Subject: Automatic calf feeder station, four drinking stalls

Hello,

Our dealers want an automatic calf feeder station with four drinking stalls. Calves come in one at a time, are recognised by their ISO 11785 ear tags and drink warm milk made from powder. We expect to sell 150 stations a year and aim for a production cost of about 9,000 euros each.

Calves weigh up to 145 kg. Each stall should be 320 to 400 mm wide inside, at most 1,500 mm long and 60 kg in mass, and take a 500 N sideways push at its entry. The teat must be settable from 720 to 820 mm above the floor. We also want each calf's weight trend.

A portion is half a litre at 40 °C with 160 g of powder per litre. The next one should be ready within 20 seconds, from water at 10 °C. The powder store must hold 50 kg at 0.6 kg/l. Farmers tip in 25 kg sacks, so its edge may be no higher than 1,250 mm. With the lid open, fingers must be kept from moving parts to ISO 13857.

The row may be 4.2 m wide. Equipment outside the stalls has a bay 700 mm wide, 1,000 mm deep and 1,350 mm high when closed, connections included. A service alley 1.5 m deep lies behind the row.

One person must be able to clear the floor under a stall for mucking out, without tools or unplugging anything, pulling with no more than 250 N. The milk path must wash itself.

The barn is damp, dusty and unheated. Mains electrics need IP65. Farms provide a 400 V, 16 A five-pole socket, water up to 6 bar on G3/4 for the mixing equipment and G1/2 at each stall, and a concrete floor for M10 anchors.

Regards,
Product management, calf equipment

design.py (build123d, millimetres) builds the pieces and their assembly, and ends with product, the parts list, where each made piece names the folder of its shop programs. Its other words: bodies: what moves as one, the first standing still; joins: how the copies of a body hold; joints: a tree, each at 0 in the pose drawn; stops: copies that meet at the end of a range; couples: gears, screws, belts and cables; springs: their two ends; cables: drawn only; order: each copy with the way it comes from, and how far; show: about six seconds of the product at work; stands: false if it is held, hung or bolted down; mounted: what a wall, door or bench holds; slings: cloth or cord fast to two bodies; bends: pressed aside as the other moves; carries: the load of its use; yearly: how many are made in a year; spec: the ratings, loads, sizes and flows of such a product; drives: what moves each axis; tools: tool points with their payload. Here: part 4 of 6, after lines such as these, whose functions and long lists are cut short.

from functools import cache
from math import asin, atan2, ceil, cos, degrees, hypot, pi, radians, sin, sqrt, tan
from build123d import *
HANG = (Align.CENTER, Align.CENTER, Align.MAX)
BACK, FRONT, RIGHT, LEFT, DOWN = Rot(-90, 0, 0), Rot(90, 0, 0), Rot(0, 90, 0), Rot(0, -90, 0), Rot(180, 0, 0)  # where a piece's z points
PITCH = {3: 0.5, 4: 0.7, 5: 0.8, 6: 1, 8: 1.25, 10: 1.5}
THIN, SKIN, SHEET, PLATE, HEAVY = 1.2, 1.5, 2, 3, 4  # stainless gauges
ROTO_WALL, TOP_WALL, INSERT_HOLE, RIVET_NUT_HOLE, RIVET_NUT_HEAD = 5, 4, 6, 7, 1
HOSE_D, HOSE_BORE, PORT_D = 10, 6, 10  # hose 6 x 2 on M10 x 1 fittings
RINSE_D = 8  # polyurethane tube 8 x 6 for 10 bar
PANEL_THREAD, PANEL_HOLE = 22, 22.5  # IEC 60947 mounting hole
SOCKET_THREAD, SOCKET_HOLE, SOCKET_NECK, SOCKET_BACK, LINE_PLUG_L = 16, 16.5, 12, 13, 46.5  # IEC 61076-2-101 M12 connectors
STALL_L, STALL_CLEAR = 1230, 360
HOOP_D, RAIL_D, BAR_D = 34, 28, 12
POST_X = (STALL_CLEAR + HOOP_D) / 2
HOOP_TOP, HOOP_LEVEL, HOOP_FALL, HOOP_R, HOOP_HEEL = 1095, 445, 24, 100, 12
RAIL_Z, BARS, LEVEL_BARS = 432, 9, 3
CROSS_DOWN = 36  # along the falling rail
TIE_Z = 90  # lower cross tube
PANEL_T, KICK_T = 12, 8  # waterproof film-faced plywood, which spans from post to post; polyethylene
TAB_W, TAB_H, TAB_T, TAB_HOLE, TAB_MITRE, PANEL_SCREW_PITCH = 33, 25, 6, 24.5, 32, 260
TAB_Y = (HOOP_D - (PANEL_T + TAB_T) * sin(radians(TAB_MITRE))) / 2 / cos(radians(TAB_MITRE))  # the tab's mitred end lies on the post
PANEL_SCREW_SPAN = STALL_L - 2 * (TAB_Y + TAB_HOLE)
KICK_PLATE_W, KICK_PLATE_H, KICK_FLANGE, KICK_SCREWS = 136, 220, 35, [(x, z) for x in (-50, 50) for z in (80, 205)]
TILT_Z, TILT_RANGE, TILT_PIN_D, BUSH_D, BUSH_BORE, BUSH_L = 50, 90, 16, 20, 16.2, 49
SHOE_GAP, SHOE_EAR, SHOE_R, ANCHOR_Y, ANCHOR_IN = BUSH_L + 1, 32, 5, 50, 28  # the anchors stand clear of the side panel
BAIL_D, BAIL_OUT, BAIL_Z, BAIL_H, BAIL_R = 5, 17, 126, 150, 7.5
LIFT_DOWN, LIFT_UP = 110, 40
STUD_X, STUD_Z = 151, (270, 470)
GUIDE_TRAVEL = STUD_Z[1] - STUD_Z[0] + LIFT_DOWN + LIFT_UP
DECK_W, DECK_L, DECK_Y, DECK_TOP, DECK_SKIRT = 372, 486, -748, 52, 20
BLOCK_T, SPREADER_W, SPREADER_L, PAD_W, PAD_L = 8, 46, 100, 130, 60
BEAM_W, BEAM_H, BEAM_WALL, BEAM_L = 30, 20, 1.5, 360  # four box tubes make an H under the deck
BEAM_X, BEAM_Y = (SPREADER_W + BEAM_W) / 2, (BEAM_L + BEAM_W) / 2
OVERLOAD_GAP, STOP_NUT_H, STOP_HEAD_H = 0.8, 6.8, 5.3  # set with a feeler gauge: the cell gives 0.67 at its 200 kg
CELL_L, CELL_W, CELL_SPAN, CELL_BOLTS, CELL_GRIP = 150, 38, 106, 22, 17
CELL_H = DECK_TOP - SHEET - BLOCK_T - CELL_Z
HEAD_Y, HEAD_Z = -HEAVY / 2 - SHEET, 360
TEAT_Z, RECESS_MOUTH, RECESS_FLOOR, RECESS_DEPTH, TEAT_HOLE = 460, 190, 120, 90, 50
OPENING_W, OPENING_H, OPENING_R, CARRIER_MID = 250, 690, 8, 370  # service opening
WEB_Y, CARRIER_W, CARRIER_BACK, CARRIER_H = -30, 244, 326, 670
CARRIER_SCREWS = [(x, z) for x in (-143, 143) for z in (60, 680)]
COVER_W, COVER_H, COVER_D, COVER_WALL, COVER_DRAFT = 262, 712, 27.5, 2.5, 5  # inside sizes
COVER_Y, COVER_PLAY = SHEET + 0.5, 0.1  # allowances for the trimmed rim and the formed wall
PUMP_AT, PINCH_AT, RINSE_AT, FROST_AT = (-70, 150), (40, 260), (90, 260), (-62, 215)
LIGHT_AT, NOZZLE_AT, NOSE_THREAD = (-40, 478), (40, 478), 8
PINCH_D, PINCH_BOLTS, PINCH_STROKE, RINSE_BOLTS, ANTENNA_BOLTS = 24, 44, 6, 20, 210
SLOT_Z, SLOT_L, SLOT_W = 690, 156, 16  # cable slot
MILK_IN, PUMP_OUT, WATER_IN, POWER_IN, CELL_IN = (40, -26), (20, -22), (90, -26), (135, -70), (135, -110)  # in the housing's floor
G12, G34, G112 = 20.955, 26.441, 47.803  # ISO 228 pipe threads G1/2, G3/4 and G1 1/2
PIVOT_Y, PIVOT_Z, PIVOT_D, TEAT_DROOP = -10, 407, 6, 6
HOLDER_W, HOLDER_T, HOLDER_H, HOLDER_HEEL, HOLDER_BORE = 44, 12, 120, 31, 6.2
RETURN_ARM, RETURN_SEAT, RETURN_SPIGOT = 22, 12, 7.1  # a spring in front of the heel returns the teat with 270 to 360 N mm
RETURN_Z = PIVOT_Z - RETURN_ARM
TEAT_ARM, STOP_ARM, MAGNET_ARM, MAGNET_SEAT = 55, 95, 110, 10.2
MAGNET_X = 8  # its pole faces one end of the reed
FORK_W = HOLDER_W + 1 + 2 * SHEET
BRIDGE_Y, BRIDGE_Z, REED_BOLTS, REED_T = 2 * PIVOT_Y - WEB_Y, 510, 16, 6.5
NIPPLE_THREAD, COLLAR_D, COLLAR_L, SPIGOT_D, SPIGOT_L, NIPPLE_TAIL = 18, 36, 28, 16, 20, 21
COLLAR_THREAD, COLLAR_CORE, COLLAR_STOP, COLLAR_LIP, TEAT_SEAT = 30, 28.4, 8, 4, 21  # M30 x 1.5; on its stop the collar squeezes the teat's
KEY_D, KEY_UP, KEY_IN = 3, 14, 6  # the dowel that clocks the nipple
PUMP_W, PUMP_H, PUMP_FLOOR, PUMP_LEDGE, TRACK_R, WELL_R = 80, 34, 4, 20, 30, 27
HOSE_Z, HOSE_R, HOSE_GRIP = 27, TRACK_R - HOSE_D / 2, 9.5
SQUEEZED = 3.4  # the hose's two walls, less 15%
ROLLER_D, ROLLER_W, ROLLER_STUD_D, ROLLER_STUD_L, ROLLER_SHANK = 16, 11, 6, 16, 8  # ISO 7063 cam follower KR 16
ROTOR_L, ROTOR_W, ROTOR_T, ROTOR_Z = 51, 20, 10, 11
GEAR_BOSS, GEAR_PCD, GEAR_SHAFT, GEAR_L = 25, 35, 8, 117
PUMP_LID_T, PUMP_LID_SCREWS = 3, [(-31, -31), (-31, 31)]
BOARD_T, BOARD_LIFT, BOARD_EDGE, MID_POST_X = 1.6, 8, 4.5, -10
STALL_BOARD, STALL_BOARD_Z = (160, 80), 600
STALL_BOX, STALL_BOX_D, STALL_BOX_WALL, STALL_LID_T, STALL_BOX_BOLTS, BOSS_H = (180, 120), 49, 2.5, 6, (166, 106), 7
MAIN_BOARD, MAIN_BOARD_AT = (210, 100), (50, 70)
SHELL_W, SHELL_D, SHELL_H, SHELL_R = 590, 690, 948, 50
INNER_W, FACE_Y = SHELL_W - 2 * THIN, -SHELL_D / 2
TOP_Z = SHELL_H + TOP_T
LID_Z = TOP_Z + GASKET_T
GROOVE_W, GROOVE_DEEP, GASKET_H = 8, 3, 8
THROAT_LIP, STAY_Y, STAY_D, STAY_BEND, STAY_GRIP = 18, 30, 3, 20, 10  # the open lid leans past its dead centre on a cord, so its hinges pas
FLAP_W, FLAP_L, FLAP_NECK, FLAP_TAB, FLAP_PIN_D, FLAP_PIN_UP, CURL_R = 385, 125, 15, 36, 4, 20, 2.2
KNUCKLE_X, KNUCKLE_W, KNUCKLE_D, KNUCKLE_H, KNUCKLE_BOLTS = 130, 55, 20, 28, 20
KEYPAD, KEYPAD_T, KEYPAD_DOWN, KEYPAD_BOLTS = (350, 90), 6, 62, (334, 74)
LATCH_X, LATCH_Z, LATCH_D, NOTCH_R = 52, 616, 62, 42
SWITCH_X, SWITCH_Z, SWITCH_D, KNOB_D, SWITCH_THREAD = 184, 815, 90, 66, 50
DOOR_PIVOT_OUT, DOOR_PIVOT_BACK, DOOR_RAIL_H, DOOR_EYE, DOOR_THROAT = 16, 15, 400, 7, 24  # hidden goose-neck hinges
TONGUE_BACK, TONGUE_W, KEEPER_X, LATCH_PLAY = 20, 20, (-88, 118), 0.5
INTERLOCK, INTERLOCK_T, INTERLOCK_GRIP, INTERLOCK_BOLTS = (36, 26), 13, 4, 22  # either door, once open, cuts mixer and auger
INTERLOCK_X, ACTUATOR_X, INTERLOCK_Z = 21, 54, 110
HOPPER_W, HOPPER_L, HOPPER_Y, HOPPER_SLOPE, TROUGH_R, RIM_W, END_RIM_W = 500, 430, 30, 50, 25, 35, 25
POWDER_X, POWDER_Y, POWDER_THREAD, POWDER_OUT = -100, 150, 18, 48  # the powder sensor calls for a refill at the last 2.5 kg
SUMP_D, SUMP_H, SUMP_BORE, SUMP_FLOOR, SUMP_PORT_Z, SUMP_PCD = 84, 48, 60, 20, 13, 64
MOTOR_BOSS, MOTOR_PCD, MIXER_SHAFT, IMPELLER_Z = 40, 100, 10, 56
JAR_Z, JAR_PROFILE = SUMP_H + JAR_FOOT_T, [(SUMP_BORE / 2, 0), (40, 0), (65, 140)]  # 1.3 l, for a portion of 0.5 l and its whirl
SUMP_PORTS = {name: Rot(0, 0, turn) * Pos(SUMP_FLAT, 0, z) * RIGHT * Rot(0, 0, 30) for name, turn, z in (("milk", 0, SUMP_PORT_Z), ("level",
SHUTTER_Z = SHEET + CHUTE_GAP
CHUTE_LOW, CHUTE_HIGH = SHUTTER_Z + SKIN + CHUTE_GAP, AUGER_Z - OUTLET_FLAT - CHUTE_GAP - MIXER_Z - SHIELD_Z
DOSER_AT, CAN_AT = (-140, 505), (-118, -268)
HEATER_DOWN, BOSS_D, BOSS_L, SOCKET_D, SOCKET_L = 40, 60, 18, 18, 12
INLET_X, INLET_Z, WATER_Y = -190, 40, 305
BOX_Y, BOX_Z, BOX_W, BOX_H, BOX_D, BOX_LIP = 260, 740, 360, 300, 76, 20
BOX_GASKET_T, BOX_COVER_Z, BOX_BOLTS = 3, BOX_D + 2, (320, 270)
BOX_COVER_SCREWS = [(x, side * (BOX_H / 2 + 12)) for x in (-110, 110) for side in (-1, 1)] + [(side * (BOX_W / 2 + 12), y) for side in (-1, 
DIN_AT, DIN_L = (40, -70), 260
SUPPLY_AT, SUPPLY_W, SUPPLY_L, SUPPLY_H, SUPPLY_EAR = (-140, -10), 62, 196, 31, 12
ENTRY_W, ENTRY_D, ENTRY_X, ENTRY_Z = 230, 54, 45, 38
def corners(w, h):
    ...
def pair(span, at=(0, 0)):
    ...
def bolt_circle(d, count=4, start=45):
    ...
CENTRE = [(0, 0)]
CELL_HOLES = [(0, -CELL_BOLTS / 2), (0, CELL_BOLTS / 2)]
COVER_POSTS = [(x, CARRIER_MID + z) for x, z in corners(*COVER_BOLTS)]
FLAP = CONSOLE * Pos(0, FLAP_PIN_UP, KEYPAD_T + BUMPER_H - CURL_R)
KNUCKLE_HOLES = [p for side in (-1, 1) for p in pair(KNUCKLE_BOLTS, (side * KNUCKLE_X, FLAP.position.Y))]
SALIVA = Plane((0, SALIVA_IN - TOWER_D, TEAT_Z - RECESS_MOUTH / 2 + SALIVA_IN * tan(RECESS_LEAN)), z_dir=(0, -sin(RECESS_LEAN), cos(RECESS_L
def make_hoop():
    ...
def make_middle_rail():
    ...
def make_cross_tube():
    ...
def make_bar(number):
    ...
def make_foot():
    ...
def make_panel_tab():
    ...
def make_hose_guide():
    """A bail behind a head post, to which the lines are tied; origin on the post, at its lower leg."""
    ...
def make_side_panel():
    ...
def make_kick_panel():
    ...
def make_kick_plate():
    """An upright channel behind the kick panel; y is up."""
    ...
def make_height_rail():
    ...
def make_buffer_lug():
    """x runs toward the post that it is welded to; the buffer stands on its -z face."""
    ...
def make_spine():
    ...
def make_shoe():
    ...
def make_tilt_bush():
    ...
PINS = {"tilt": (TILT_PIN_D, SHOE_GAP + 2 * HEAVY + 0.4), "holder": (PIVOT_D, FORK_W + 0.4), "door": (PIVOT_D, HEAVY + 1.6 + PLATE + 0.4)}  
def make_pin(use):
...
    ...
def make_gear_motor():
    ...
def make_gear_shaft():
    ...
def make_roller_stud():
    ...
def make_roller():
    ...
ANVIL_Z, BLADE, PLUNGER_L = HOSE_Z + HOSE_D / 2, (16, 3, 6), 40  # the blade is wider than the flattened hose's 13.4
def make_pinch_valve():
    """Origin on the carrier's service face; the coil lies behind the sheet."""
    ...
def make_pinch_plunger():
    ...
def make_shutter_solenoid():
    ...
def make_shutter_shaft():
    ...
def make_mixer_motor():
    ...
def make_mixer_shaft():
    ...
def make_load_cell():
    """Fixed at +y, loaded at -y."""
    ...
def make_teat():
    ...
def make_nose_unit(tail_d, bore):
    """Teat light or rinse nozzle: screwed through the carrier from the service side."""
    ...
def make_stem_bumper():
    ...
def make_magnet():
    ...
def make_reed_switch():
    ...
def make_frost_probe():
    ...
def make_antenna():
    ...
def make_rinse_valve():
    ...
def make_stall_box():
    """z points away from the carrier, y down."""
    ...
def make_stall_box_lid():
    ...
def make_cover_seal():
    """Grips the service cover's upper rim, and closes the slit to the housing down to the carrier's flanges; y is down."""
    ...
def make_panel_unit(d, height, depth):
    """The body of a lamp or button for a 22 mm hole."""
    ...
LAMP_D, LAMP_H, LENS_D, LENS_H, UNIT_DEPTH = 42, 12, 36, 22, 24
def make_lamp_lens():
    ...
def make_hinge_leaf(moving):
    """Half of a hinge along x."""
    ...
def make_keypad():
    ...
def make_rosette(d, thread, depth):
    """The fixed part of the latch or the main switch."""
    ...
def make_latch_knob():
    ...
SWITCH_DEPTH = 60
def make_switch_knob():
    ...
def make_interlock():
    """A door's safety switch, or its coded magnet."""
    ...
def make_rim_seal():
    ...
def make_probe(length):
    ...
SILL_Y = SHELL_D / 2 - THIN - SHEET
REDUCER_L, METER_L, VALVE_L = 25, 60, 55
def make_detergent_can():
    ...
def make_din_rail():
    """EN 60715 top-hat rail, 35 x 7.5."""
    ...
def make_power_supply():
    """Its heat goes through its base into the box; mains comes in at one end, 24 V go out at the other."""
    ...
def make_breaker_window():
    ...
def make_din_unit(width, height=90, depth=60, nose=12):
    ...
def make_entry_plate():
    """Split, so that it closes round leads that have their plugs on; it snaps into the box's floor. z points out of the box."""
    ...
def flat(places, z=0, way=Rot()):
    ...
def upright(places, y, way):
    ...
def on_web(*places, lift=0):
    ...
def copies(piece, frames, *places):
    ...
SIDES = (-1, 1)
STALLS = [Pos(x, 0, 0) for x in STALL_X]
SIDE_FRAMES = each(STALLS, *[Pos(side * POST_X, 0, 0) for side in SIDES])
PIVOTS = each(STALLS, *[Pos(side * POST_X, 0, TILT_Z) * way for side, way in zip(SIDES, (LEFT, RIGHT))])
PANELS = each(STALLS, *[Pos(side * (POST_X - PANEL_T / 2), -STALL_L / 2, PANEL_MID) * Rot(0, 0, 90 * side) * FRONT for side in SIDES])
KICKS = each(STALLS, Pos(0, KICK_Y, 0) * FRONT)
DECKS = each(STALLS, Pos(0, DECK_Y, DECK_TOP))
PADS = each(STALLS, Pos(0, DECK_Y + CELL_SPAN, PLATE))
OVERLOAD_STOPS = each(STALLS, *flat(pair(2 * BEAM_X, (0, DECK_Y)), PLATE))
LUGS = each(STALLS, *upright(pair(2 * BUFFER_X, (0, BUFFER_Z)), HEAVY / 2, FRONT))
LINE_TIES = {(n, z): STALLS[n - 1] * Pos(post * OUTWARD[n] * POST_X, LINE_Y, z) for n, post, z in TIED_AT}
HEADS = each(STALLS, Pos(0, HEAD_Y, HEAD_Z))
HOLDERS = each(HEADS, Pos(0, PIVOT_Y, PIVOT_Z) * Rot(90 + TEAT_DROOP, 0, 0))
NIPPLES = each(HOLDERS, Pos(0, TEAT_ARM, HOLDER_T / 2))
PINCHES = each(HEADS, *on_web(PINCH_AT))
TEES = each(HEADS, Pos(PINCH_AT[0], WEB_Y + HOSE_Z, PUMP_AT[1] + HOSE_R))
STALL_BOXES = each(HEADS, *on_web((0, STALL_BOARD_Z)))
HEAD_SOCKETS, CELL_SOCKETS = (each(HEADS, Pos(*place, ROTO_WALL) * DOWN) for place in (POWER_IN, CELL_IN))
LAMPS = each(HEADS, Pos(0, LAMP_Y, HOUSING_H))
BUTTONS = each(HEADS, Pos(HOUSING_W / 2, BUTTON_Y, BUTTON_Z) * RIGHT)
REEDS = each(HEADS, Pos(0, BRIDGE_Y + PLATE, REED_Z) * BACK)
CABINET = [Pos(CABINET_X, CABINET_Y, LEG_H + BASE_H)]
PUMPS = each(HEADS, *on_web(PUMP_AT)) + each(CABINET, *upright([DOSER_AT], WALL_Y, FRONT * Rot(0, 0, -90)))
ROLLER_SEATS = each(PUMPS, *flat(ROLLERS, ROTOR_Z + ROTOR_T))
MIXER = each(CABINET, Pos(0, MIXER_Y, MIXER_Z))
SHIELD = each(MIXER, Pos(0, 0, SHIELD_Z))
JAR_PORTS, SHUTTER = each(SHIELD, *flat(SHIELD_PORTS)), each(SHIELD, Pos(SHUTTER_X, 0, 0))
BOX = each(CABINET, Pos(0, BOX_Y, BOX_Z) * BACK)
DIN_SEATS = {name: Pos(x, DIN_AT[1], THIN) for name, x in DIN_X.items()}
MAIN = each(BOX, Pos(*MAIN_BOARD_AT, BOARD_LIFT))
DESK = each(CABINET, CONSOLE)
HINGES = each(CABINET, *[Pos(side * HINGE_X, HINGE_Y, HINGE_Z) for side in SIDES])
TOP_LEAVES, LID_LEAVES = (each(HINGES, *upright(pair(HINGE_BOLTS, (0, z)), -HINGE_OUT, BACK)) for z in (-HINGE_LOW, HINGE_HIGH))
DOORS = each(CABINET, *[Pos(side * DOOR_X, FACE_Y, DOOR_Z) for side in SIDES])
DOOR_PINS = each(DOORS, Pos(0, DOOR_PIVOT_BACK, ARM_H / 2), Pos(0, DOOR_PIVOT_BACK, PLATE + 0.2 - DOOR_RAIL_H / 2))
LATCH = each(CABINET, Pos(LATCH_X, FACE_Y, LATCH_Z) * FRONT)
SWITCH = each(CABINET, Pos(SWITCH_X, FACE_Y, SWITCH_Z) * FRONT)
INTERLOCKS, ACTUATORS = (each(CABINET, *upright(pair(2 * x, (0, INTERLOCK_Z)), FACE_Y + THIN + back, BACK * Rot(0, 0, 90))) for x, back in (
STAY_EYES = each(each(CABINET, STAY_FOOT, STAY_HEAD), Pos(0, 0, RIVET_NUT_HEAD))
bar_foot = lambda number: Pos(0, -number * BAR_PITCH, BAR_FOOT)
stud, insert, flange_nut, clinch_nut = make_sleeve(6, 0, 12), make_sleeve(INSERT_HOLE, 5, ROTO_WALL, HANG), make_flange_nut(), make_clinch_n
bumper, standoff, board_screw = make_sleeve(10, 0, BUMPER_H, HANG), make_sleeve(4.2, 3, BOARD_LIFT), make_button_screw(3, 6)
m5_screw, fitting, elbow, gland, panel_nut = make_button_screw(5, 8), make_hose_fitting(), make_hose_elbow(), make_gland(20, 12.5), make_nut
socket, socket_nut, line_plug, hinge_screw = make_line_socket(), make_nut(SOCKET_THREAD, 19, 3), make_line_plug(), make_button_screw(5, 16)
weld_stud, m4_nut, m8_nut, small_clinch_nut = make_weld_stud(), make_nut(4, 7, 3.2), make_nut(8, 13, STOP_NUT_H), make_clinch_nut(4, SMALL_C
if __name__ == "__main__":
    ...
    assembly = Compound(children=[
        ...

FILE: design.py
        *copies(make_mixer_jar(), MIXER, Pos(0, 0, JAR_Z)),  # Mixer jar
        *copies(make_sleeve(22, MIXER_SHAFT, 7), MIXER, Pos(0, 0, SUMP_FLOOR - 8)),  # Mixer seal
        *copies(make_sunk_screw(4, 12), MIXER, *flat(bolt_circle(SUMP_PCD), -HEAVY, DOWN)),  # Sump screw
        *copies(make_mixer_motor(), MIXER, Pos(0, 0, -HEAVY) * Rot(0, 0, -90)),  # Mixer motor
        *copies(make_mixer_shaft(), MIXER, Pos(0, 0, -HEAVY)),  # Mixer motor shaft
        *copies(make_cap_screw(6, 20), MIXER, *flat(bolt_circle(MOTOR_PCD), -HEAVY - 8, DOWN)),  # Mixer motor screw
        *copies(flange_nut, MIXER, *flat(bolt_circle(MOTOR_PCD))),  # Mixer motor nut
        *copies(make_impeller(), MIXER, Pos(0, 0, IMPELLER_Z)),  # Impeller
        *copies(flange_nut, MIXER, Pos(0, 0, IMPELLER_Z + SHEET)),  # Impeller nut

        *copies(fitting, MIXER, SUMP_PORTS["milk"]),  # Sump fitting
        *copies(make_rim_seal(), MIXER, Pos(0, 0, JAR_Z)),  # Rim seal
        *copies(make_fly_shield(), SHIELD),  # Fly shield
        *copies(make_chute_web(), SHIELD, Rot(0, 0, 90) * FRONT),  # Chute web
        *copies(make_powder_chute(), SHIELD, Pos(0, 0, CHUTE_LOW)),  # Powder chute
        *copies(make_shutter_solenoid(), SHUTTER),  # Shutter solenoid
        *copies(make_shutter_shaft(), SHUTTER),  # Shutter shaft
        *copies(board_screw, SHUTTER, *flat(SOLENOID_SCREWS, SHEET)),  # Solenoid screw
        *copies(make_shutter(), SHUTTER, Pos(0, 0, SHUTTER_Z)),  # Shutter
        *copies(make_nut(4, 7, 5), SHUTTER, Pos(0, 0, SHUTTER_Z + SKIN)),  # Shutter nut
        *copies(elbow, JAR_PORTS, Pos(0, 0, SHEET) * Rot(0, 0, 180)),  # Jar elbow
        *copies(make_nut(PORT_D, 16, 5), JAR_PORTS, DOWN),  # Elbow nut
        *copies(make_probe(20), MIXER, SUMP_PORTS["level"]),  # Level electrode
        *copies(make_probe(20), MIXER, SUMP_PORTS["probe"]),  # Jar probe
        *copies(make_detergent_can(), CABINET, Pos(*CAN_AT, SHEET)),  # Detergent can

        *copies(make_control_box(), BOX),  # Control box
        *copies(make_box_end(), BOX, *[Rot(0, 0, turn) * Pos(BOX_W / 2, 0, 0) for turn in (180, 0)]),  # Box end
        *copies(flange_nut, BOX, *flat(corners(*BOX_BOLTS), THIN)),  # Stand nut
        *copies(clinch_nut, BOX, *flat(BOX_COVER_SCREWS, BOX_D - THIN, DOWN)),  # Box nut
        *copies(make_sleeve(4, 0, 8), BOX, *flat(RAIL_STUDS + SUPPLY_STUDS)),  # Box stud
        *copies(make_din_rail(), BOX, Pos(*DIN_AT, THIN)),  # DIN rail
        *copies(m4_nut, BOX, *flat(RAIL_STUDS, THIN + 1), *flat(SUPPLY_STUDS, THIN + SHEET)),  # Box stud nut
        *copies(make_din_unit(71), BOX, DIN_SEATS["breaker"]),  # Residual-current breaker
        *copies(make_din_unit(45), BOX, DIN_SEATS["contactor"]),  # Contactor
        *copies(make_din_unit(18), BOX, DIN_SEATS["guard"]),  # Guard contactor
        *copies(make_din_unit(18), BOX, DIN_SEATS["mixer"], DIN_SEATS["auger"]),  # Solid-state relay
        *copies(make_din_unit(30, nose=1), BOX, DIN_SEATS["terminals"]),  # Terminal block
        *copies(make_din_unit(18), BOX, DIN_SEATS["fuse"]),  # Fuse holder
        *copies(make_din_unit(18), BOX, DIN_SEATS["auger fuse"]),  # Auger fuse holder
        *copies(make_power_supply(), BOX, Pos(*SUPPLY_AT, THIN)),  # Power supply
        *copies(standoff, BOX, *flat(MAIN_POSTS)),  # Main standoff
        *copies(make_main_board(), MAIN),  # Main board
        *copies(board_screw, MAIN, *flat(board_holes(MAIN_BOARD), BOARD_T)),  # Main board screw
        *copies(make_entry_plate(), BOX, Pos(ENTRY_X, BOX_H / 2, ENTRY_Z) * BACK),  # Entry grommet
        *copies(make_box_gasket(), BOX, Pos(0, 0, BOX_D)),  # Box gasket
        *copies(make_box_cover(), BOX, Pos(0, 0, BOX_COVER_Z)),  # Box cover
        *copies(m5_screw, BOX, *flat(BOX_COVER_SCREWS, BOX_COVER_Z + SKIN)),  # Box cover screw
        *copies(small_clinch_nut, BOX, *flat(WINDOW_SCREWS, BOX_COVER_Z, DOWN)),  # Window nut
        *copies(make_breaker_window(), BOX, Pos(*WINDOW_AT, BOX_COVER_Z + SKIN)),  # Breaker window
        *copies(make_button_screw(4, 8), BOX, *flat(WINDOW_SCREWS, BOX_COVER_Z + SKIN + PLATE)),  # Window screw

        *copies(make_top(), CABINET),  # Top
        *copies(insert, CABINET, *flat(TOP_SCREWS, SHELL_H, DOWN)),  # Top insert
        *copies(make_rivet_nut(TOP_WALL), TOP_LEAVES + STAY_EYES[:1], Pos(0, 0, -RIVET_NUT_HEAD)),  # Top rivet nut
        *copies(make_button_screw(5, 10), CABINET, *flat(TOP_SCREWS, SHELL_H - THIN - SHEET, DOWN)),  # Top screw
        *copies(make_lid_gasket(), CABINET, Pos(0, HOPPER_Y, TOP_Z - GROOVE_DEEP)),  # Lid gasket
        *copies(make_keypad(), DESK, Pos(0, -KEYPAD_DOWN, 0)),  # Keypad
        *copies(make_tapping_screw(13), DESK, *flat(KEYPAD_SCREWS, KEYPAD_T)),  # Keypad screw
        *copies(bumper, DESK, *flat(pair(KEYPAD[0] - 50, (0, -KEYPAD_DOWN - KEYPAD_BOLTS[1] / 2)), KEYPAD_T, DOWN)),  # Flap bumper
        *copies(make_flap_knuckle(), CABINET, *flat(pair(2 * KNUCKLE_X, (0, FLAP.position.Y)), TOP_Z)),  # Flap knuckle
        *copies(make_tapping_screw(13), CABINET, *flat(KNUCKLE_HOLES, TOP_Z + KNUCKLE_FLOOR)),  # Knuckle screw
        *copies(make_flap(), CABINET, FLAP),  # Flap
        *copies(make_sleeve(FLAP_PIN_D, 0, 50), CABINET, *[FLAP * Pos(side * KNUCKLE_X - 25, 0, 0) * RIGHT for side in SIDES]),  # Flap pin
        *copies(make_lid(), CABINET, Pos(0, 0, LID_Z)),  # Lid
        *copies(make_rivet_nut(ROTO_WALL), LID_LEAVES + STAY_EYES[1:], Pos(0, 0, -RIVET_NUT_HEAD)),  # Lid rivet nut
        *copies(make_hinge_leaf(False), HINGES),  # Hinge base
        *copies(make_hinge_leaf(True), HINGES),  # Hinge leaf
        *copies(hinge_screw, TOP_LEAVES, Pos(0, 0, 3)),  # Hinge base screw
        *copies(hinge_screw, LID_LEAVES, Pos(0, 0, 3)),  # Hinge leaf screw
        *copies(make_lid_stay(), CABINET),  # Lid stay
        *copies(make_lug(5.3, STAY_D), STAY_EYES),  # Stay eye
        *copies(hinge_screw, STAY_EYES, Pos(0, 0, 1)),  # Stay screw

        *copies(make_door(-1), DOORS[:1], FRONT),  # Left door
        *copies(make_door(1), DOORS[1:], FRONT),  # Right door
        *copies(make_door_rail(), [door * Pos(0, THIN, 0) * BACK * Rot(0, 0, -90 * side) for door, side in zip(DOORS, SIDES)]),  # Door rail
        *copies(make_keeper(), CABINET, *[Pos(x, FACE_Y + THIN, LATCH_Z) * BACK * Rot(0, 0, turn) for x, turn in zip(KEEPER_X, (180, 0))]),  # Keeper
        *copies(make_pin("door"), DOOR_PINS),  # Door pin
        *copies(make_e_clip(PIVOT_D), DOOR_PINS, Pos(0, 0, -PINS["door"][1]) * Rot(0, 0, -90) * DOWN),  # Door clip
        *copies(make_sleeve(12, 6.4, 1.6), DOORS, Pos(0, DOOR_PIVOT_BACK, -DOOR_RAIL_H / 2) * DOWN),  # Door washer
        *copies(make_switch_plate(), CABINET, Pos(0, FACE_Y + THIN, INTERLOCK_Z) * BACK),  # Switch plate
        *copies(weld_stud, INTERLOCKS, *flat(pair(INTERLOCK_BOLTS))),  # Door switch stud
        *copies(make_interlock(), INTERLOCKS),  # Door switch
        *copies(m4_nut, INTERLOCKS, *flat(pair(INTERLOCK_BOLTS), INTERLOCK_GRIP)),  # Door switch nut
        *copies(weld_stud, ACTUATORS, *flat(pair(INTERLOCK_BOLTS))),  # Door magnet stud
        *copies(make_interlock(), ACTUATORS),  # Door magnet
        *copies(m4_nut, ACTUATORS, *flat(pair(INTERLOCK_BOLTS), INTERLOCK_GRIP)),  # Door magnet nut
        *copies(make_rosette(LATCH_D, PANEL_THREAD, TONGUE_BACK - 0.2), LATCH),  # Latch body
        *copies(make_latch_knob(), LATCH),  # Latch knob
        *copies(panel_nut, LATCH, Pos(0, 0, -THIN) * DOWN),  # Latch nut
        *copies(make_latch_tongue(), LATCH, Pos(0, 0, -TONGUE_BACK - PLATE)),  # Latch tongue
        *copies(make_button_screw(6, 12), LATCH, Pos(0, 0, -TONGUE_BACK - PLATE) * DOWN),  # Tongue screw
        *copies(make_rosette(SWITCH_D, SWITCH_THREAD, SWITCH_DEPTH), SWITCH),  # Main switch
        *copies(make_switch_knob(), SWITCH),  # Main switch knob
        *copies(make_nut(SWITCH_THREAD, 60, 8), SWITCH, Pos(0, 0, -THIN) * DOWN),  # Switch nut

        *copies(make_hoop(), SIDE_FRAMES),  # Hoop
        *copies(make_middle_rail(), SIDE_FRAMES, Pos(0, -STALL_L / 2, RAIL_Z) * Rot(0, 0, 90)),  # Middle rail
        *copies(make_bar(1), SIDE_FRAMES, *map(bar_foot, range(1, LEVEL_BARS + 1))),  # Long bar
        *copies(make_bar(4), SIDE_FRAMES, bar_foot(4)),  # Fourth bar
        *copies(make_bar(5), SIDE_FRAMES, bar_foot(5)),  # Fifth bar
        *copies(make_bar(6), SIDE_FRAMES, bar_foot(6)),  # Sixth bar
        *copies(make_bar(7), SIDE_FRAMES, bar_foot(7)),  # Seventh bar
        *copies(make_bar(8), SIDE_FRAMES, bar_foot(8)),  # Eighth bar
        *copies(make_bar(9), SIDE_FRAMES, bar_foot(9)),  # Ninth bar
        *copies(make_foot(), SIDE_FRAMES, Pos(0, -STALL_L, 0)),  # Foot
        *copies(make_panel_tab(), PANELS, *[Pos(end * (STALL_L / 2 - TAB_Y), up * PANEL_SCREW_PITCH / 2, -TAB_T) * Rot(0, 0, 90 * end) for end in SIDES for up in SIDES]),  # Panel tab
        *copies(make_hose_guide(), SIDE_FRAMES, Pos(0, HOOP_D / 2, BAIL_Z)),  # Hose guide
        *copies(make_line_tie(), LINE_TIES.values()),  # Line tie
        *copies(make_cross_tube(), STALLS, Pos(0, 0, TIE_Z), Pos(0, -HOOP_LEVEL, HOOP_TOP) * Rot(HOOP_FALL, 0, 0) * Pos(0, -CROSS_DOWN, 0) * FRONT),  # Cross tube
        *copies(make_height_rail(), STALLS, *[Pos(side * STUD_X, 0, HEAD_Z + STUD_Z[0] - LIFT_DOWN + GUIDE_TRAVEL / 2) * FRONT * Rot(0, 0, 90 - 90 * side) for side in SIDES]),  # Height rail
        *copies(make_buffer_lug(), LUGS),  # Buffer lug
        *copies(make_tilt_buffer(), LUGS, Pos(0, 0, -BLOCK_T)),  # Tilt buffer
        *copies(make_sunk_screw(8, 16), LUGS),  # Buffer screw
        *copies(make_spine(), STALLS),  # Spine
        *copies(make_kick_plate(), KICKS),  # Kick plate
        *copies(make_cell_pad(), PADS),  # Cell pad
        *copies(make_side_panel(), PANELS),  # Side panel
        *copies(make_washer_screw(), PANELS, *flat(corners(PANEL_SCREW_SPAN, PANEL_SCREW_PITCH), PANEL_T)),  # Panel screw
        *copies(make_kick_panel(), KICKS),  # Kick panel
        *copies(make_washer_screw(), KICKS, *flat(KICK_SCREWS, KICK_T)),  # Kick screw
        *copies(flange_nut, KICKS, *flat(KICK_SCREWS, -PLATE, DOWN)),  # Kick nut
        *copies(make_shoe(), STALLS, *[Rot(0, 0, turn) * Pos(-POST_X, 0, 0) for turn in (0, 180)]),  # Shoe
        *copies(make_tilt_bush(), PIVOTS, Pos(0, 0, -BUSH_L / 2)),  # Tilt bush
        *copies(make_pin("tilt"), PIVOTS, Pos(0, 0, SHOE_GAP / 2 + HEAVY)),  # Tilt pin
        *copies(make_e_clip(TILT_PIN_D), PIVOTS, Pos(0, 0, SHOE_GAP / 2 + HEAVY - PINS["tilt"][1]) * Rot(0, 0, -90) * DOWN),  # Tilt clip

        *copies(make_load_cell(), PADS, Pos(0, -CELL_SPAN / 2, BLOCK_T)),  # Load cell
        *copies(make_cap_screw(8, 25), PADS, *flat(CELL_HOLES, BLOCK_T + CELL_GRIP)),  # Cell screw
        *copies(make_spreader(), DECKS, Pos(0, 0, -SHEET)),  # Spreader
        *copies(make_deck_beam(), DECKS, *[Rot(0, 0, turn) * Pos(0, side * out, -SHEET - BEAM_H / 2) for turn, out in ((90, BEAM_X), (0, BEAM_Y)) for side in SIDES]),  # Deck beam
        *copies(m8_nut, OVERLOAD_STOPS),  # Overload nut
        *copies(m8_nut, OVERLOAD_STOPS, Pos(0, 0, STOP_NUT_H)),  # Overload lock nut
        *copies(make_hex_bolt(8, 20, 13, STOP_HEAD_H), OVERLOAD_STOPS, Pos(0, 0, DECK_TOP - SHEET - BEAM_H - OVERLOAD_GAP - STOP_HEAD_H - PLATE)),  # Overload screw
        *copies(make_deck(), DECKS, DOWN),  # Deck
        *copies(make_sunk_screw(8, 20), DECKS, *flat(CELL_HOLES, -SHEET)),  # Deck screw
        *copies(make_mat(), DECKS),  # Mat

        *copies(make_teat_housing(), HEADS),  # Teat housing
        *copies(insert, HEADS, *upright(CARRIER_SCREWS, 0, BACK)),  # Housing insert
        *copies(make_panel_unit(LAMP_D, LAMP_H, UNIT_DEPTH), LAMPS),  # Signal lamp
        *copies(make_lamp_lens(), LAMPS, Pos(0, 0, LAMP_H)),  # Signal lens
        *copies(make_panel_unit(26, 2, UNIT_DEPTH), BUTTONS),  # Training button
        *copies(panel_nut, LAMPS, Pos(0, 0, -ROTO_WALL) * DOWN),  # Lamp nut
        *copies(panel_nut, BUTTONS, Pos(0, 0, -ROTO_WALL) * DOWN),  # Button nut
        *copies(socket, HEAD_SOCKETS),  # Head socket
        *copies(socket, CELL_SOCKETS),  # Cell socket
        *copies(socket_nut, HEADS, *flat([POWER_IN, CELL_IN], 0, DOWN)),  # Head socket nut
        *copies(line_plug, HEAD_SOCKETS, Pos(0, 0, SOCKET_NECK)),  # Head plug
        *copies(line_plug, CELL_SOCKETS, Pos(0, 0, SOCKET_NECK)),  # Cell plug
        *copies(make_saliva_drain(), HEADS, SALIVA.location),  # Saliva drain
        *copies(make_gland(16, 10.5, 15), HEADS, Pos(*MILK_IN) * DOWN),  # Hose gland
        *copies(make_nut(16, 22, 5), HEADS, Pos(*MILK_IN, ROTO_WALL)),  # Hose gland nut
        *copies(make_hose_fitting(G12, 20, RINSE_D), HEADS, Pos(*WATER_IN, ROTO_WALL)),  # Rinse inlet
        *copies(make_nut(G12, 24, 5), HEADS, Pos(*WATER_IN) * DOWN),  # Rinse inlet nut
        *copies(make_carrier(), HEADS),  # Carrier
        *copies(m5_screw, HEADS, *upright(CARRIER_SCREWS, SHEET, BACK)),  # Carrier screw
        *copies(small_clinch_nut, HEADS, *upright([*COVER_POSTS, FROST_AT], WEB_Y - SHEET, FRONT)),  # Carrier nut
        *copies(stud, HEADS, *upright(CARRIER_STUDS, 0, BACK)),  # Height stud
        *copies(flange_nut, HEADS, *upright(CARRIER_STUDS, SHEET + HEAVY, BACK)),  # Height nut
        *copies(make_holder_fork(), HEADS, *on_web((0, PIVOT_Z))),  # Holder fork
        *copies(make_stop_bridge(), HEADS, *on_web((0, BRIDGE_Z))),  # Stop bridge
        *copies(make_stem_bumper(), HEADS, Pos(0, WEB_Y, PIVOT_Z + STOP_ARM) * FRONT, Pos(0, BRIDGE_Y, PIVOT_Z + STOP_ARM) * BACK),  # Holder bumper
        *copies(make_pin("holder"), HEADS, Pos(FORK_W / 2, PIVOT_Y, PIVOT_Z) * RIGHT),  # Holder pin
        *copies(make_e_clip(PIVOT_D), HEADS, Pos(FORK_W / 2 - PINS["holder"][1], PIVOT_Y, PIVOT_Z) * LEFT),  # Holder clip
        *copies(make_teat_holder(), HOLDERS),  # Teat holder
        *copies(make_sleeve(RETURN_SPIGOT, 4, 8), HEADS, *on_web((0, RETURN_Z), lift=-SHEET)),  # Spring spigot
        *copies(make_return_spring(), HEADS, *on_web((0, RETURN_Z))),  # Return spring
        *copies(make_magnet(), HOLDERS, Pos(MAGNET_X, MAGNET_ARM, -HOLDER_T / 2) * DOWN),  # Magnet
        *copies(make_sunk_screw(3, 10), HOLDERS, Pos(MAGNET_X, MAGNET_ARM, -HOLDER_T / 2) * DOWN),  # Magnet screw
        *copies(make_sleeve(KEY_D, 0, 10), NIPPLES, Pos(0, KEY_UP, -KEY_IN)),  # Nipple dowel
        *copies(make_teat_nipple(), NIPPLES),  # Teat nipple
        *copies(make_teat(), NIPPLES, Pos(0, 0, TEAT_SEAT)),  # Teat
        *copies(make_teat_collar(), NIPPLES),  # Teat collar
        *copies(make_sleeve(30, NIPPLE_THREAD, 8), NIPPLES, Pos(0, 0, -HOLDER_T) * DOWN),  # Teat nut
        *copies(elbow, NIPPLES, Pos(0, 0, -NIPPLE_TAIL) * Rot(0, 0, -90) * DOWN),  # Teat elbow
        *copies(make_reed_switch(), REEDS),  # Reed switch
        *copies(make_button_screw(3, 10), REEDS, *flat(pair(REED_BOLTS), REED_T)),  # Reed screw
        *copies(make_nose_unit(8, 0), HEADS, *on_web(LIGHT_AT)),  # Teat light
        *copies(make_nose_unit(BARB_D, 1.5), HEADS, *on_web(NOZZLE_AT)),  # Rinse nozzle
        *copies(make_rinse_valve(), HEADS, *on_web(RINSE_AT)),  # Rinse valve
        *copies(make_button_screw(4, 8), HEADS, *upright(pair(RINSE_BOLTS, RINSE_AT), WEB_Y - SHEET, FRONT)),  # Rinse valve screw
        *copies(make_frost_probe(), HEADS, *on_web(FROST_AT)),  # Frost probe
        *copies(make_antenna(), HEADS, Pos(0, WEB_Y - SHEET, TEAT_Z) * FRONT),  # Tag reader
        *copies(make_pinch_valve(), PINCHES),  # Pinch valve
        *copies(make_pinch_plunger(), PINCHES, Pos(0, 0, ANVIL_Z - SQUEEZED)),  # Pinch plunger
        *copies(make_button_screw(4, 8), HEADS, *on_web(*ANTENNA_SCREWS, *pair(PINCH_BOLTS, PINCH_AT)), *on_web(FROST_AT, lift=2)),  # Unit screw
        *copies(make_hose_tee(), TEES),  # Branch tee
        *copies(make_sleeve(HOSE_D, HOSE_BORE, PINCH_HOSE_L), TEES, Pos(0, 0, TEE_HUB)),  # Pinch hose
        *copies(make_sleeve(HOSE_D, HOSE_BORE, LINK_L), TEES, Pos(0, 0, -TEE_HUB - LINK_L)),  # Link hose
        *copies(make_check_valve(), TEES, Pos(0, 0, -TEE_HUB - LINK_L)),  # Check valve
        *copies(make_grommet(SLOT_L, SLOT_W), HEADS, Pos(0, WEB_Y, SLOT_Z) * FRONT),  # Slot grommet
        *copies(make_stall_box(), STALL_BOXES),  # Stall box
        *copies(make_button_screw(4, 8), HEADS, *upright(STALL_BOX_SCREWS, WEB_Y - SHEET, FRONT)),  # Stall box screw
        *copies(make_stall_board(), STALL_BOXES, Pos(0, 0, BOSS_H)),  # Stall board
        *copies(board_screw, STALL_BOXES, *flat(board_holes(STALL_BOARD), BOSS_H + BOARD_T)),  # Stall board screw
        *copies(make_stall_box_lid(), STALL_BOXES, Pos(0, 0, STALL_BOX_D)),  # Stall box lid
        *copies(make_button_screw(4, 12), STALL_BOXES, *flat(corners(*STALL_BOX_BOLTS), STALL_BOX_D + STALL_LID_T)),  # Stall lid screw
        *copies(make_cover_seal(), HEADS, Pos(0, COVER_Y, CARRIER_MID) * BACK),  # Cover seal
        *copies(make_cover_post(), HEADS, *on_web(*COVER_POSTS)),  # Cover post
        *copies(make_service_cover(), HEADS, Pos(0, COVER_Y, CARRIER_MID) * BACK),  # Service cover
        *copies(make_thumb_screw(), HEADS, *upright(COVER_POSTS, COVER_Y + COVER_D + COVER_WALL + COVER_PLAY, BACK)),  # Cover screw

        *copies(make_pump_body(), PUMPS),  # Pump body
        *copies(make_gear_motor(), PUMPS[:-1], Pos(0, 0, -SHEET)),  # Pump motor
        *copies(make_gear_shaft(), PUMPS[:-1], Pos(0, 0, -SHEET)),  # Pump motor shaft
        *copies(make_gear_motor(), PUMPS[-1:], Pos(0, 0, -SHEET)),  # Doser motor
        *copies(make_gear_shaft(), PUMPS[-1:], Pos(0, 0, -SHEET)),  # Doser motor shaft
        *copies(make_sunk_screw(4, 12), PUMPS, *flat(bolt_circle(GEAR_PCD), PUMP_FLOOR)),  # Pump screw
        *copies(make_pump_rotor(), PUMPS, Pos(0, 0, ROTOR_Z)),  # Pump rotor
        *copies(make_sleeve(4, 0, 6, HANG), PUMPS, Pos(GEAR_SHAFT / 2 + 5, 0, ROTOR_Z + ROTOR_T / 2) * RIGHT),  # Rotor set screw
        *copies(make_roller_stud(), ROLLER_SEATS),  # Roller stud
        *copies(make_roller(), ROLLER_SEATS),  # Roller
        *copies(make_nut(ROLLER_STUD_D, 10, 5.2), ROLLER_SEATS, Pos(0, 0, -ROTOR_T) * DOWN),  # Roller nut

        *copies(make_pump_hose(PINCH_AT[0] - PUMP_AT[0] - TEE_HUB), PUMPS[:-1], Pos(0, 0, HOSE_Z)),  # Pump hose
        *copies(make_pump_hose(HOSE_TAIL), PUMPS[-1:], Pos(0, 0, HOSE_Z)),  # Doser hose
        *copies(make_pump_lid(), PUMPS, Pos(0, 0, PUMP_H)),  # Pump lid
        *copies(make_thumb_screw(), PUMPS, *flat(PUMP_LID_SCREWS, PUMP_H + PUMP_LID_T)),  # Pump lid screw
    ])


# Pieces
STAINLESS, ACETAL = "stainless steel 304", "acetal (POM)"
CLINCH_NUT_STEEL, CLINCH_STUD_STEEL = "stainless steel A286, hardened", "stainless steel 410, hardened"  # the self-clinching types for stainless sheet
BLUE, SLATE, PALE_SLATE, GREY = "#0a86d0 plastic", "#2b3a3b paint", "#4a6466 plastic", "#6c6c6c paint"


def made(material, finish, *names):
    return {name: {"folder": name.lower().replace(" ", "_"), "material": material, "finish": finish} for name in names}


def standard(size, *names, finish="stainless steel", **more):
    return {name: {"bought": size, "finish": finish, **more} for name in names}


def unit(what, material, finish, grams, *threads, **more):
    return {"bought": what, "material": material, "finish": finish, "grams": grams, **({"threads": sum(threads, [])} if threads else {}), **more}


def thread(male, d, pitch, start, end):
    return [{"male": male, "d": d, "pitch": pitch, "from": list(start), "to": list(end)}]


def outer(d, pitch, z0, z1):
    return thread(True, d, pitch, (0, 0, z0), (0, 0, z1))


def tapped(d, z0, z1, places=CENTRE, pitch=None):
    return [t for x, y in places for t in thread(False, d, pitch or PITCH[d], (x, y, z0), (x, y, z1))]


PUMP_DRIVE, DOSER_DRIVE = "geared DC motor 24 V 30 W, 110 rpm, 2 N m, 42 mm planetary stage", "geared DC motor 24 V 30 W, 60 rpm, 3.5 N m, 42 mm planetary stage"
AUGER_UNIT, MIXER_UNIT = "worm gear motor 230 V 90 W, 25:1, 56 rpm, 10 N m, hollow shaft 16, thermal cut-out", "flange motor 230 V 120 W, 2800 rpm, 0.4 N m, stainless shaft, thermal cut-out"
SHUTTER_UNIT = "rotary solenoid 24 V 10 W, 30 degrees, 0.06 N m, spring return, sealed"
PINCH_UNIT = "solenoid pinch valve 24 V 8 W holding, with economiser (2 A pull-in for 0.2 s), spring-closed, 30 N, blade 16 wide, for hose 6 x 2"
ROLLER_UNIT = "sealed cam follower bearing 16 x 11, stud M6, KR 16"
HINGE_UNIT, LATCH_UNIT = "narrow stainless butt hinge, 60 long", "quarter-turn knob latch with detents, M22 with flats of 20, square 8"
SWITCH_UNIT, LAMP_UNIT = "lockable rotary main switch 400 V 25 A, 4 poles, 0-1, with terminal shroud and earth terminal", "LED signal lamp 24 V 1 W, green, 22 mm, IP67"
FITTING = unit("hose fitting M10 x 1 for 6 mm hose, with seal and cap nut", "stainless steel 316", "stainless steel", 11, outer(PORT_D, 1, 0, -8))
ELBOW = unit("swivel hose elbow M10 x 1 for 6 mm hose, with seal and cap nut", "PP", "white plastic", 3, outer(PORT_D, 1, 0, -8))
FLANGE_NUT = unit("serrated flange nut DIN 6923 M6, A2", STAINLESS, "stainless steel", 3.3, tapped(6, 0, 6))
PANEL_NUT = unit("panel nut M22 x 1.5", "PA6", "black plastic", 2, tapped(PANEL_THREAD, 0, 5, pitch=1.5))
THUMB_SCREW = unit("knurled thumb screw M4 x 12, A2 with a yellow head", STAINLESS, "#f0c020 plastic", 3, outer(4, 0.7, 0, -12))


def ntc_probe(length, grams):
    return unit(f"screw-in NTC temperature probe 10 k, M10 x 1, {length} long, with seal", "stainless steel 316", "stainless steel", grams, outer(PORT_D, 1, 0, -8))


def hose(grams):
    return unit("silicone hose 6 x 2, food grade", "silicone", "#e8e2cf plastic", grams, tube=HOSE_D, flexible=True)


def rivet_nut(wall):
    return unit("blind rivet nut M5, flat head, sheet 3-5.5, A2", STAINLESS, "stainless steel", 2.2, tapped(5, -wall - 1.5, -wall - 7), set=True)


def m12_socket(kind):
    return unit(f"circular connector M12 {kind}, panel, rear mount, 4 A, IP67", "brass CW617N", "nickel", 20, outer(SOCKET_THREAD, 1.5, 0, SOCKET_NECK), tapped(12, SOCKET_NECK, SOCKET_NECK - 9, pitch=1))


def m12_plug(kind):
    return unit(f"circular cable plug M12 {kind}, straight, 4 A, IP67", "PA6", "black plastic", 23, outer(12, 1, 0, -8.5))


PIECES = {
    **made(STAINLESS, "stainless steel", "Floor pan", "Shell", "Top frame", "Bulkhead", "Connection plate", "Box stand", "Door arm", "Door stop", "Leg", "Rear panel", "Boiler shell",
           "Boiler front", "Boiler rear", "Boiler socket", "Heater boss", "Hopper", "Hopper end", "Guard grid", "Auger shaft", "Auger flight", "Mixer shelf", "Mixer sump", "Mixer jar",
           "Impeller", "Control box", "Box cover", "Latch tongue", "Long bar", "Fourth bar", "Fifth bar", "Sixth bar", "Seventh bar", "Eighth bar", "Ninth bar", "Foot",
           "Panel tab", "Height rail", "Spine", "Kick plate", "Cell pad", "Shoe", "Spreader", "Deck", "Carrier", "Holder fork", "Stop bridge"),
    **made("stainless steel 1.4462, duplex", "stainless steel", "Hoop", "Middle rail", "Cross tube"),  # yields at 450 MPa
    **made("stainless steel 303", "stainless steel", "Door pin", "Tilt pin"),
    "Stirrer pin": {"folder": "tilt_pin", "material": "stainless steel 303", "finish": "stainless steel"},
    **made(STAINLESS, "stainless steel", "Milk manifold", "Fly shield", "Stirrer bar", "Hose guide", "Box end", "Boiler stay", "Grid rib", "Grid bracket", "Jar foot", "Powder chute", "Chute web",
           "Shutter", "Buffer lug", "Deck beam", "Return spring", "Switch plate", "Clip plate"),
    "Door spring": {"folder": "door_spring", "material": "stainless spring steel 301", "finish": "stainless steel", "flexible": True},
    **made(STAINLESS, GREY, "Left door", "Right door", "Door rail", "Keeper"),
    **made(STAINLESS, "white paint", "Flap"),
    **made("aluminium 6061-T6", "anodised aluminium", "Pump rotor"),
    **made("HDPE", BLUE, "Base", "Top", "Lid", "Teat housing", "Service cover"),
    **made("plywood", SLATE, "Side panel"),
    **made("HDPE", PALE_SLATE, "Kick panel"),
    **made(ACETAL, "white plastic", "Powder outlet", "Auger bearing", "Flap knuckle", "Pump body", "Stirrer wheel", "Stirrer hub"),
    **made(ACETAL, "black plastic", "Tilt bush", "Teat holder", "Teat nipple", "Teat collar"),
    **made("acrylic", "clear", "Pump lid"),
    **made("rubber EPDM", "#383838 rubber", "Mat"),
    **made("foam", "black foam", "Lid gasket", "Box gasket"),
    **made("FR4", "green plastic", "Main board", "Stall board"),
    **standard("STUD M6x12", "Floor stud", "Shelf stud", "Stand stud", "Spring stud", "Height stud", material=CLINCH_STUD_STEEL),
    **standard("STUD M4x8", "Box stud", material=CLINCH_STUD_STEEL),
    **standard("STUD M4x12", "Clip stud", material=CLINCH_STUD_STEEL),
    **standard("CLINCH M5", "Rear nut", "Grid nut", "Box nut", material=CLINCH_NUT_STEEL),
    **standard("CLINCH M4", "Carrier nut", "Shield nut", "Window nut", material=CLINCH_NUT_STEEL),
    **standard("INSERT M5x5", "Top insert", "Housing insert", finish="brass"),
    **standard("STANDOFF M3x8", "Main standoff", material=CLINCH_STUD_STEEL),
    **standard("STANDOFF M4x8", "Spring spigot", material=CLINCH_STUD_STEEL),
    **standard("ISO7380 M3x6", "Main board screw", "Stall board screw", "Solenoid screw"),
    **standard("ISO7380 M3x10", "Reed screw"),
    **standard("ISO7380 M4x8", "Rinse valve screw", "Unit screw", "Stall box screw", "Window screw"),
    **standard("ISO7380 M4x12", "Stall lid screw"),
    **standard("ISO7380 M5x8", "Rear screw", "Grid screw", "Box cover screw", "Carrier screw"),
    **standard("ISO7380 M5x10", "Top screw"),
    **standard("ISO7380 M5x12", "Manifold screw"),
    **standard("ISO7380 M5x16", "Hinge base screw", "Hinge leaf screw", "Stay screw"),
    **standard("ISO7380 M5x20", "Stirrer screw"),
    **standard("ISO7380 M6x12", "Tongue screw"),
    **standard("ISO4762 M6x20", "Mixer motor screw"),
    **standard("ISO4762 M6x25", "Outlet screw"),
    **standard("ISO4762 M6x80", "Auger motor screw"),
    **standard("ISO4762 M8x25", "Cell screw"),
    **standard("ISO10642 M3x10", "Magnet screw"),
    **standard("ISO10642 M4x12", "Sump screw", "Pump screw"),
    **standard("ISO10642 M8x16", "Buffer screw"),
    **standard("ISO10642 M8x20", "Deck screw"),
    **standard("TAPPING 3.5x13", "Keypad screw", "Knuckle screw"),
    **standard("ISO4017 M8x20", "Overload screw"),
    **standard("ISO4017 M10x25", "Leg bolt"),
    **standard("ISO4026 M4x6", "Rotor set screw"),
    **standard("ISO4032 M4", "Clip nut", "Box stud nut", "Door switch nut", "Door magnet nut"),
    **standard("ISO4032 M6", "Roller nut"),
    **standard("ISO4032 M8", "Overload nut", "Overload lock nut"),
    **standard("ISO10511 M4", "Shutter nut"),
    **standard("ISO7040 M5", "Stirrer nut"),
    **standard("ISO4035 M10x1", "Elbow nut"),
    **standard("ISO2338 3x10", "Nipple dowel"),
    **standard("DIN6799 5", "Door clip", "Holder clip"),
    **standard("DIN6799 12", "Tilt clip", "Stirrer clip"),
    **standard("NYLON M6", "Door washer", finish="white plastic"),
    **standard("FOOT 10x4", "Flap bumper", finish="black rubber"),
    **standard("ORING 66x2", "Jar ring", finish="black rubber"),
    **dict.fromkeys(["Manifold inlet", "Manifold outlet", "Boiler fitting", "Sump fitting"], FITTING),
    **{name: unit("button-head screw M6 x 20 with a captive washer of 18, A2, coated head", STAINLESS, finish, 8, outer(6, 1, 0, -18.4)) for name, finish in (("Panel screw", SLATE), ("Kick screw", PALE_SLATE))},
    **dict.fromkeys(["Jar elbow", "Teat elbow"], ELBOW),
    **dict.fromkeys(["Earth nut", "Boiler nut", "Shelf nut", "Mixer motor nut", "Stand nut", "Spring nut", "Impeller nut", "Height nut", "Kick nut"], FLANGE_NUT),
    **dict.fromkeys(["Latch nut", "Lamp nut", "Button nut"], PANEL_NUT),
    **dict.fromkeys(["Cover screw", "Pump lid screw", "Shield screw"], THUMB_SCREW),
    "Boiler probe": ntc_probe(80, 22), "Jar probe": ntc_probe(20, 17),
    "Pinch hose": hose(8), "Link hose": hose(2), "Pump hose": hose(13), "Doser hose": hose(10),
    "Top rivet nut": rivet_nut(TOP_WALL), "Lid rivet nut": rivet_nut(ROTO_WALL),
    "Line socket": m12_socket("A, 4 sockets"), "Head socket": m12_socket("A, 4 pins"), "Cell socket": m12_socket("B, 5 sockets"),
    **dict.fromkeys(["Line socket nut", "Head socket nut"], unit("connector lock nut M16 x 1.5", "brass CW617N", "nickel", 2.8, tapped(SOCKET_THREAD, 0, 3, pitch=1.5))),
    "Line plug": m12_plug("A, 4 pins"), "Head plug": m12_plug("A, 4 sockets"), "Cell plug": m12_plug("B, 5 pins"),
    **dict.fromkeys(["Bulkhead grommet", "Drain grommet"], unit("rubber grommet 20 x 15 x 2", "rubber EPDM", "black rubber", 1.5)),
    "Cable clip": unit("nylon P-clip 12 mm, M4", "PA6", "black plastic", 1),
    "Line tie": unit("releasable soft cable tie 180 x 7 for hoses, UV resistant", "TPU", "black plastic", 2, flexible=True),
    "Wiring duct": unit("self-adhesive slotted wiring duct 60 x 40 with cover, 370 long", "PVC", "grey plastic", 130),
    "Slot grommet": unit("oblong rubber grommet 156 x 16 x 2", "rubber EPDM", "black rubber", 8),
    "Entry grommet": unit("split cable entry grommet plate 230 x 54, IP65", "TPE", "grey rubber", 90),
    "Earth lug": unit("ring terminal M6 for 4 mm2", "copper", "tin", 3),
    "Pressure reducer": unit("water pressure reducer 2 bar with strainer and backflow stop, G3/4 to G1/2", "brass CW617N", "brass", 450,
                             thread(True, G34, 1.814, (0, SILL_Y - WATER_Y, 0), (0, SILL_Y - WATER_Y + 24, 0)), thread(False, G12, 1.814, (REDUCER_L, 0, 0), (REDUCER_L - 11, 0, 0))),
    "Water meter": unit("turbine flow sensor G1/2, 5 V pulse output", "PA6-GF30", "black plastic", 60,
                        thread(True, G12, 1.814, (0, 0, 0), (-10, 0, 0)), thread(True, G12, 1.814, (METER_L, 0, 0), (METER_L + 10, 0, 0))),
    "Water valve": unit("water solenoid valve 24 V 8 W, G1/2, closed at rest, with a flow regulator of 4 l/min", "PA6-GF30", "black plastic", 160, thread(False, G12, 1.814, (0, 0, 0), (11, 0, 0))),
    "Manifold plug": unit("screw plug DIN 908 M10 x 1, with seal", "stainless steel 316", "stainless steel", 8, outer(PORT_D, 1, 0, -8)),
    "Inlet nut": unit("back nut G3/4", "brass CW617N", "brass", 17, tapped(G34, 0, 6, pitch=1.814)),
    **dict.fromkeys(["Mains gland", "Bulkhead gland"], unit("cable gland M20 x 1.5", "PA6", "grey plastic", 10, outer(20, 1.5, 0, -8))),
    **dict.fromkeys(["Mains gland nut", "Bulkhead gland nut"], unit("gland lock nut M20 x 1.5", "PA6", "grey plastic", 2, tapped(20, 0, 5, pitch=1.5))),
    "Hose gland": unit("cable gland M16 x 1.5, long thread", "PA6", "grey plastic", 7, outer(16, 1.5, 0, -15)),
    "Hose gland nut": unit("gland lock nut M16 x 1.5", "PA6", "grey plastic", 1.5, tapped(16, 0, 5, pitch=1.5)),
    "Rinse inlet nut": unit("back nut G1/2", "stainless steel 316", "stainless steel", 7, tapped(G12, 0, 5, pitch=1.814)),
    "Mains plug": unit("CEE plug 400 V 16 A, 3P+N+PE", "PA6", "#c0281e plastic", 170),
    "Heater": unit("screw-in water heater 400 V 6000 W, G1 1/2, with gasket, thermostat and manual-reset thermal cut-out", "stainless steel 316", "stainless steel", 1100, outer(G112, 2.309, 0, 1 - BOSS_L)),
    "Boiler jacket": unit("self-adhesive EPDM insulating foam, 13 mm", "foam", "black foam", 180),
    "Safety valve": unit("safety relief valve 1 bar with drain knob, M10 x 1, for 6 mm hose, with seal and cap nut", "brass CW617N", "brass", 70, outer(PORT_D, 1, 0, -8)),
    "Hopper nut": unit("blind weld nut M6 with a pilot, A2", STAINLESS, "stainless steel", 7, tapped(6, -0.9, 8)),
    "Outlet sleeve": unit("knurled compression limiter for M6, 17 long", "stainless steel 303", "stainless steel", 3.2),
    "Powder sensor": unit("capacitive level sensor M18 x 1, 24 V, NPN output, IP67", "PBT-GF30", "grey plastic", 35, outer(POWDER_THREAD, 1, POWDER_OUT - 60, POWDER_OUT)),
    "Powder sensor nut": unit("sensor lock nut M18 x 1", "PA6", "grey plastic", 1.2, tapped(POWDER_THREAD, 0, 4, pitch=1)),
    "Shutter solenoid": unit(SHUTTER_UNIT, "stainless steel 430", "stainless steel", 130, tapped(3, 0, -6, SOLENOID_SCREWS)),
    "Shutter shaft": unit(SHUTTER_UNIT, "stainless steel 303", "stainless steel", 5, outer(4, 0.7, SHUTTER_Z, SHUTTER_Z + 8)),
    "Door switch": unit("coded magnetic safety switch 24 V 0.4 A, 36 x 26 x 13, IP67", "PBT-GF30", "black plastic", 25),
    "Door magnet": unit("coded magnet 36 x 26 x 13, potted", "PBT-GF30", "black plastic", 20),
    **dict.fromkeys(["Door switch stud", "Door magnet stud"], unit("weld stud M4 x 10, ISO 13918 PT, A2", STAINLESS, "stainless steel", 0.9, outer(4, 0.7, 2, 10))),
    "Auger seal": unit("rotary shaft seal 16 x 30 x 7", "rubber FKM", "black rubber", 7),
    "Mixer seal": unit("rotary shaft seal 10 x 22 x 7", "rubber FKM", "black rubber", 4),
    "Rim seal": unit("silicone edge seal, food grade, joined to a ring of 130", "silicone", "white rubber", 21),
    "Auger motor": unit(AUGER_UNIT, "aluminium A380", "grey paint", 3600),
    "Auger motor hub": unit(AUGER_UNIT, "stainless steel 420", "steel", 160),
    "Auger pin": unit("spring pin ISO 8752 5 x 24", "stainless spring steel 301", "stainless steel", 2.4),
    "Mixer motor": unit(MIXER_UNIT, "aluminium A380", "grey paint", 2700),
    "Mixer motor shaft": unit(MIXER_UNIT, "stainless steel 316", "stainless steel", 50, outer(6, 1, HEAVY + IMPELLER_Z, HEAVY + IMPELLER_Z + 9)),
    "Level electrode": unit("screw-in level sensor electrode, insulated, M10 x 1, with seal", "stainless steel 316", "stainless steel", 17, outer(PORT_D, 1, 0, -8)),
    "Detergent can": unit("detergent can 2.5 l with suction cap, empty", "HDPE", "white plastic", 150),
    "DIN rail": unit("top-hat rail 35 x 7.5, 260 long", "galvanised steel DX51D", "zinc steel", 95),
    "Residual-current breaker": unit("residual-current circuit breaker 400 V 16 A, 30 mA, 4 poles, with overcurrent trip", "PA6 V0", "light grey plastic", 420),
    "Breaker window": unit("hinged protective window for four modules, with gasket, IP65", "PC", "clear", 45),
    "Contactor": unit("contactor 400 V 20 A, 3 poles, coil 24 V 4 W", "PA6 V0", "light grey plastic", 300),
    "Guard contactor": unit("contactor 230 V 20 A, 2 poles, coil 24 V 2 W", "PA6 V0", "light grey plastic", 130),
    "Solid-state relay": unit("DIN-rail solid state relay 230 V 6 A, control 24 V", "PA6 V0", "dark grey plastic", 110),
    "Terminal block": unit("DIN-rail terminal block for neutral and earth, 32 A", "PA6 V0", "#7aa83a plastic", 90),
    "Fuse holder": unit("DIN-rail fuse holder with fuse 230 V 6 A", "PA6 V0", "light grey plastic", 70),
    "Auger fuse holder": unit("DIN-rail fuse holder with slow fuse 230 V 1 A", "PA6 V0", "light grey plastic", 70),
    "Power supply": unit("fanless enclosed power supply 230 V to 24 V 360 W, 15 A, cooled through its base", "aluminium 5052-H32", "aluminium", 680),
    "Keypad": unit("membrane keypad with LCD display module, 5 V 1 W, I2C, IP65", "PC", "light grey plastic", 260),
    "Holder pin": unit("headed pin 6 x 52 with a groove for an E-clip, A2", STAINLESS, "stainless steel", 12),
    "Flap pin": unit("grooved pin ISO 8741 4 x 50, A1", "stainless steel 303", "stainless steel", 5),
    "Stay eye": unit("crimped eye for cord 3, hole 5.3", "stainless steel 316", "stainless steel", 3),
    "Lid stay": unit("braided polyester cord 3, 2 kN", "polyester cord", "black fabric", 4, flexible=True),
    "Hinge base": unit(HINGE_UNIT, STAINLESS, "stainless steel", 50),
    "Hinge leaf": unit(HINGE_UNIT, STAINLESS, "stainless steel", 40),
    "Latch body": unit(LATCH_UNIT, "PA6-GF30", "black plastic", 30, outer(PANEL_THREAD, 1.5, 0, 1 - TONGUE_BACK)),
    "Latch knob": unit(LATCH_UNIT, "zinc", "black paint", 70, tapped(6, -TONGUE_BACK - PLATE, 14 - TONGUE_BACK - PLATE)),
    "Main switch": unit(SWITCH_UNIT, "PA6 V0", "#3a1414 plastic", 170, outer(SWITCH_THREAD, 1.5, 0, -SWITCH_DEPTH)),
    "Main switch knob": unit(SWITCH_UNIT, "PA6 V0", "#d01414 plastic", 40),
    "Switch nut": unit("panel nut M50 x 1.5", "PA6", "black plastic", 10, tapped(SWITCH_THREAD, 0, 8, pitch=1.5)),
    "Load cell": unit("single-point load sensor 200 kg, strain gauge bridge 5 V, IP67", "aluminium 7075-T6", "aluminium", 330, tapped(8, CELL_H, CELL_H - 18, [(0, y - CELL_SPAN / 2) for _, y in CELL_HOLES])),
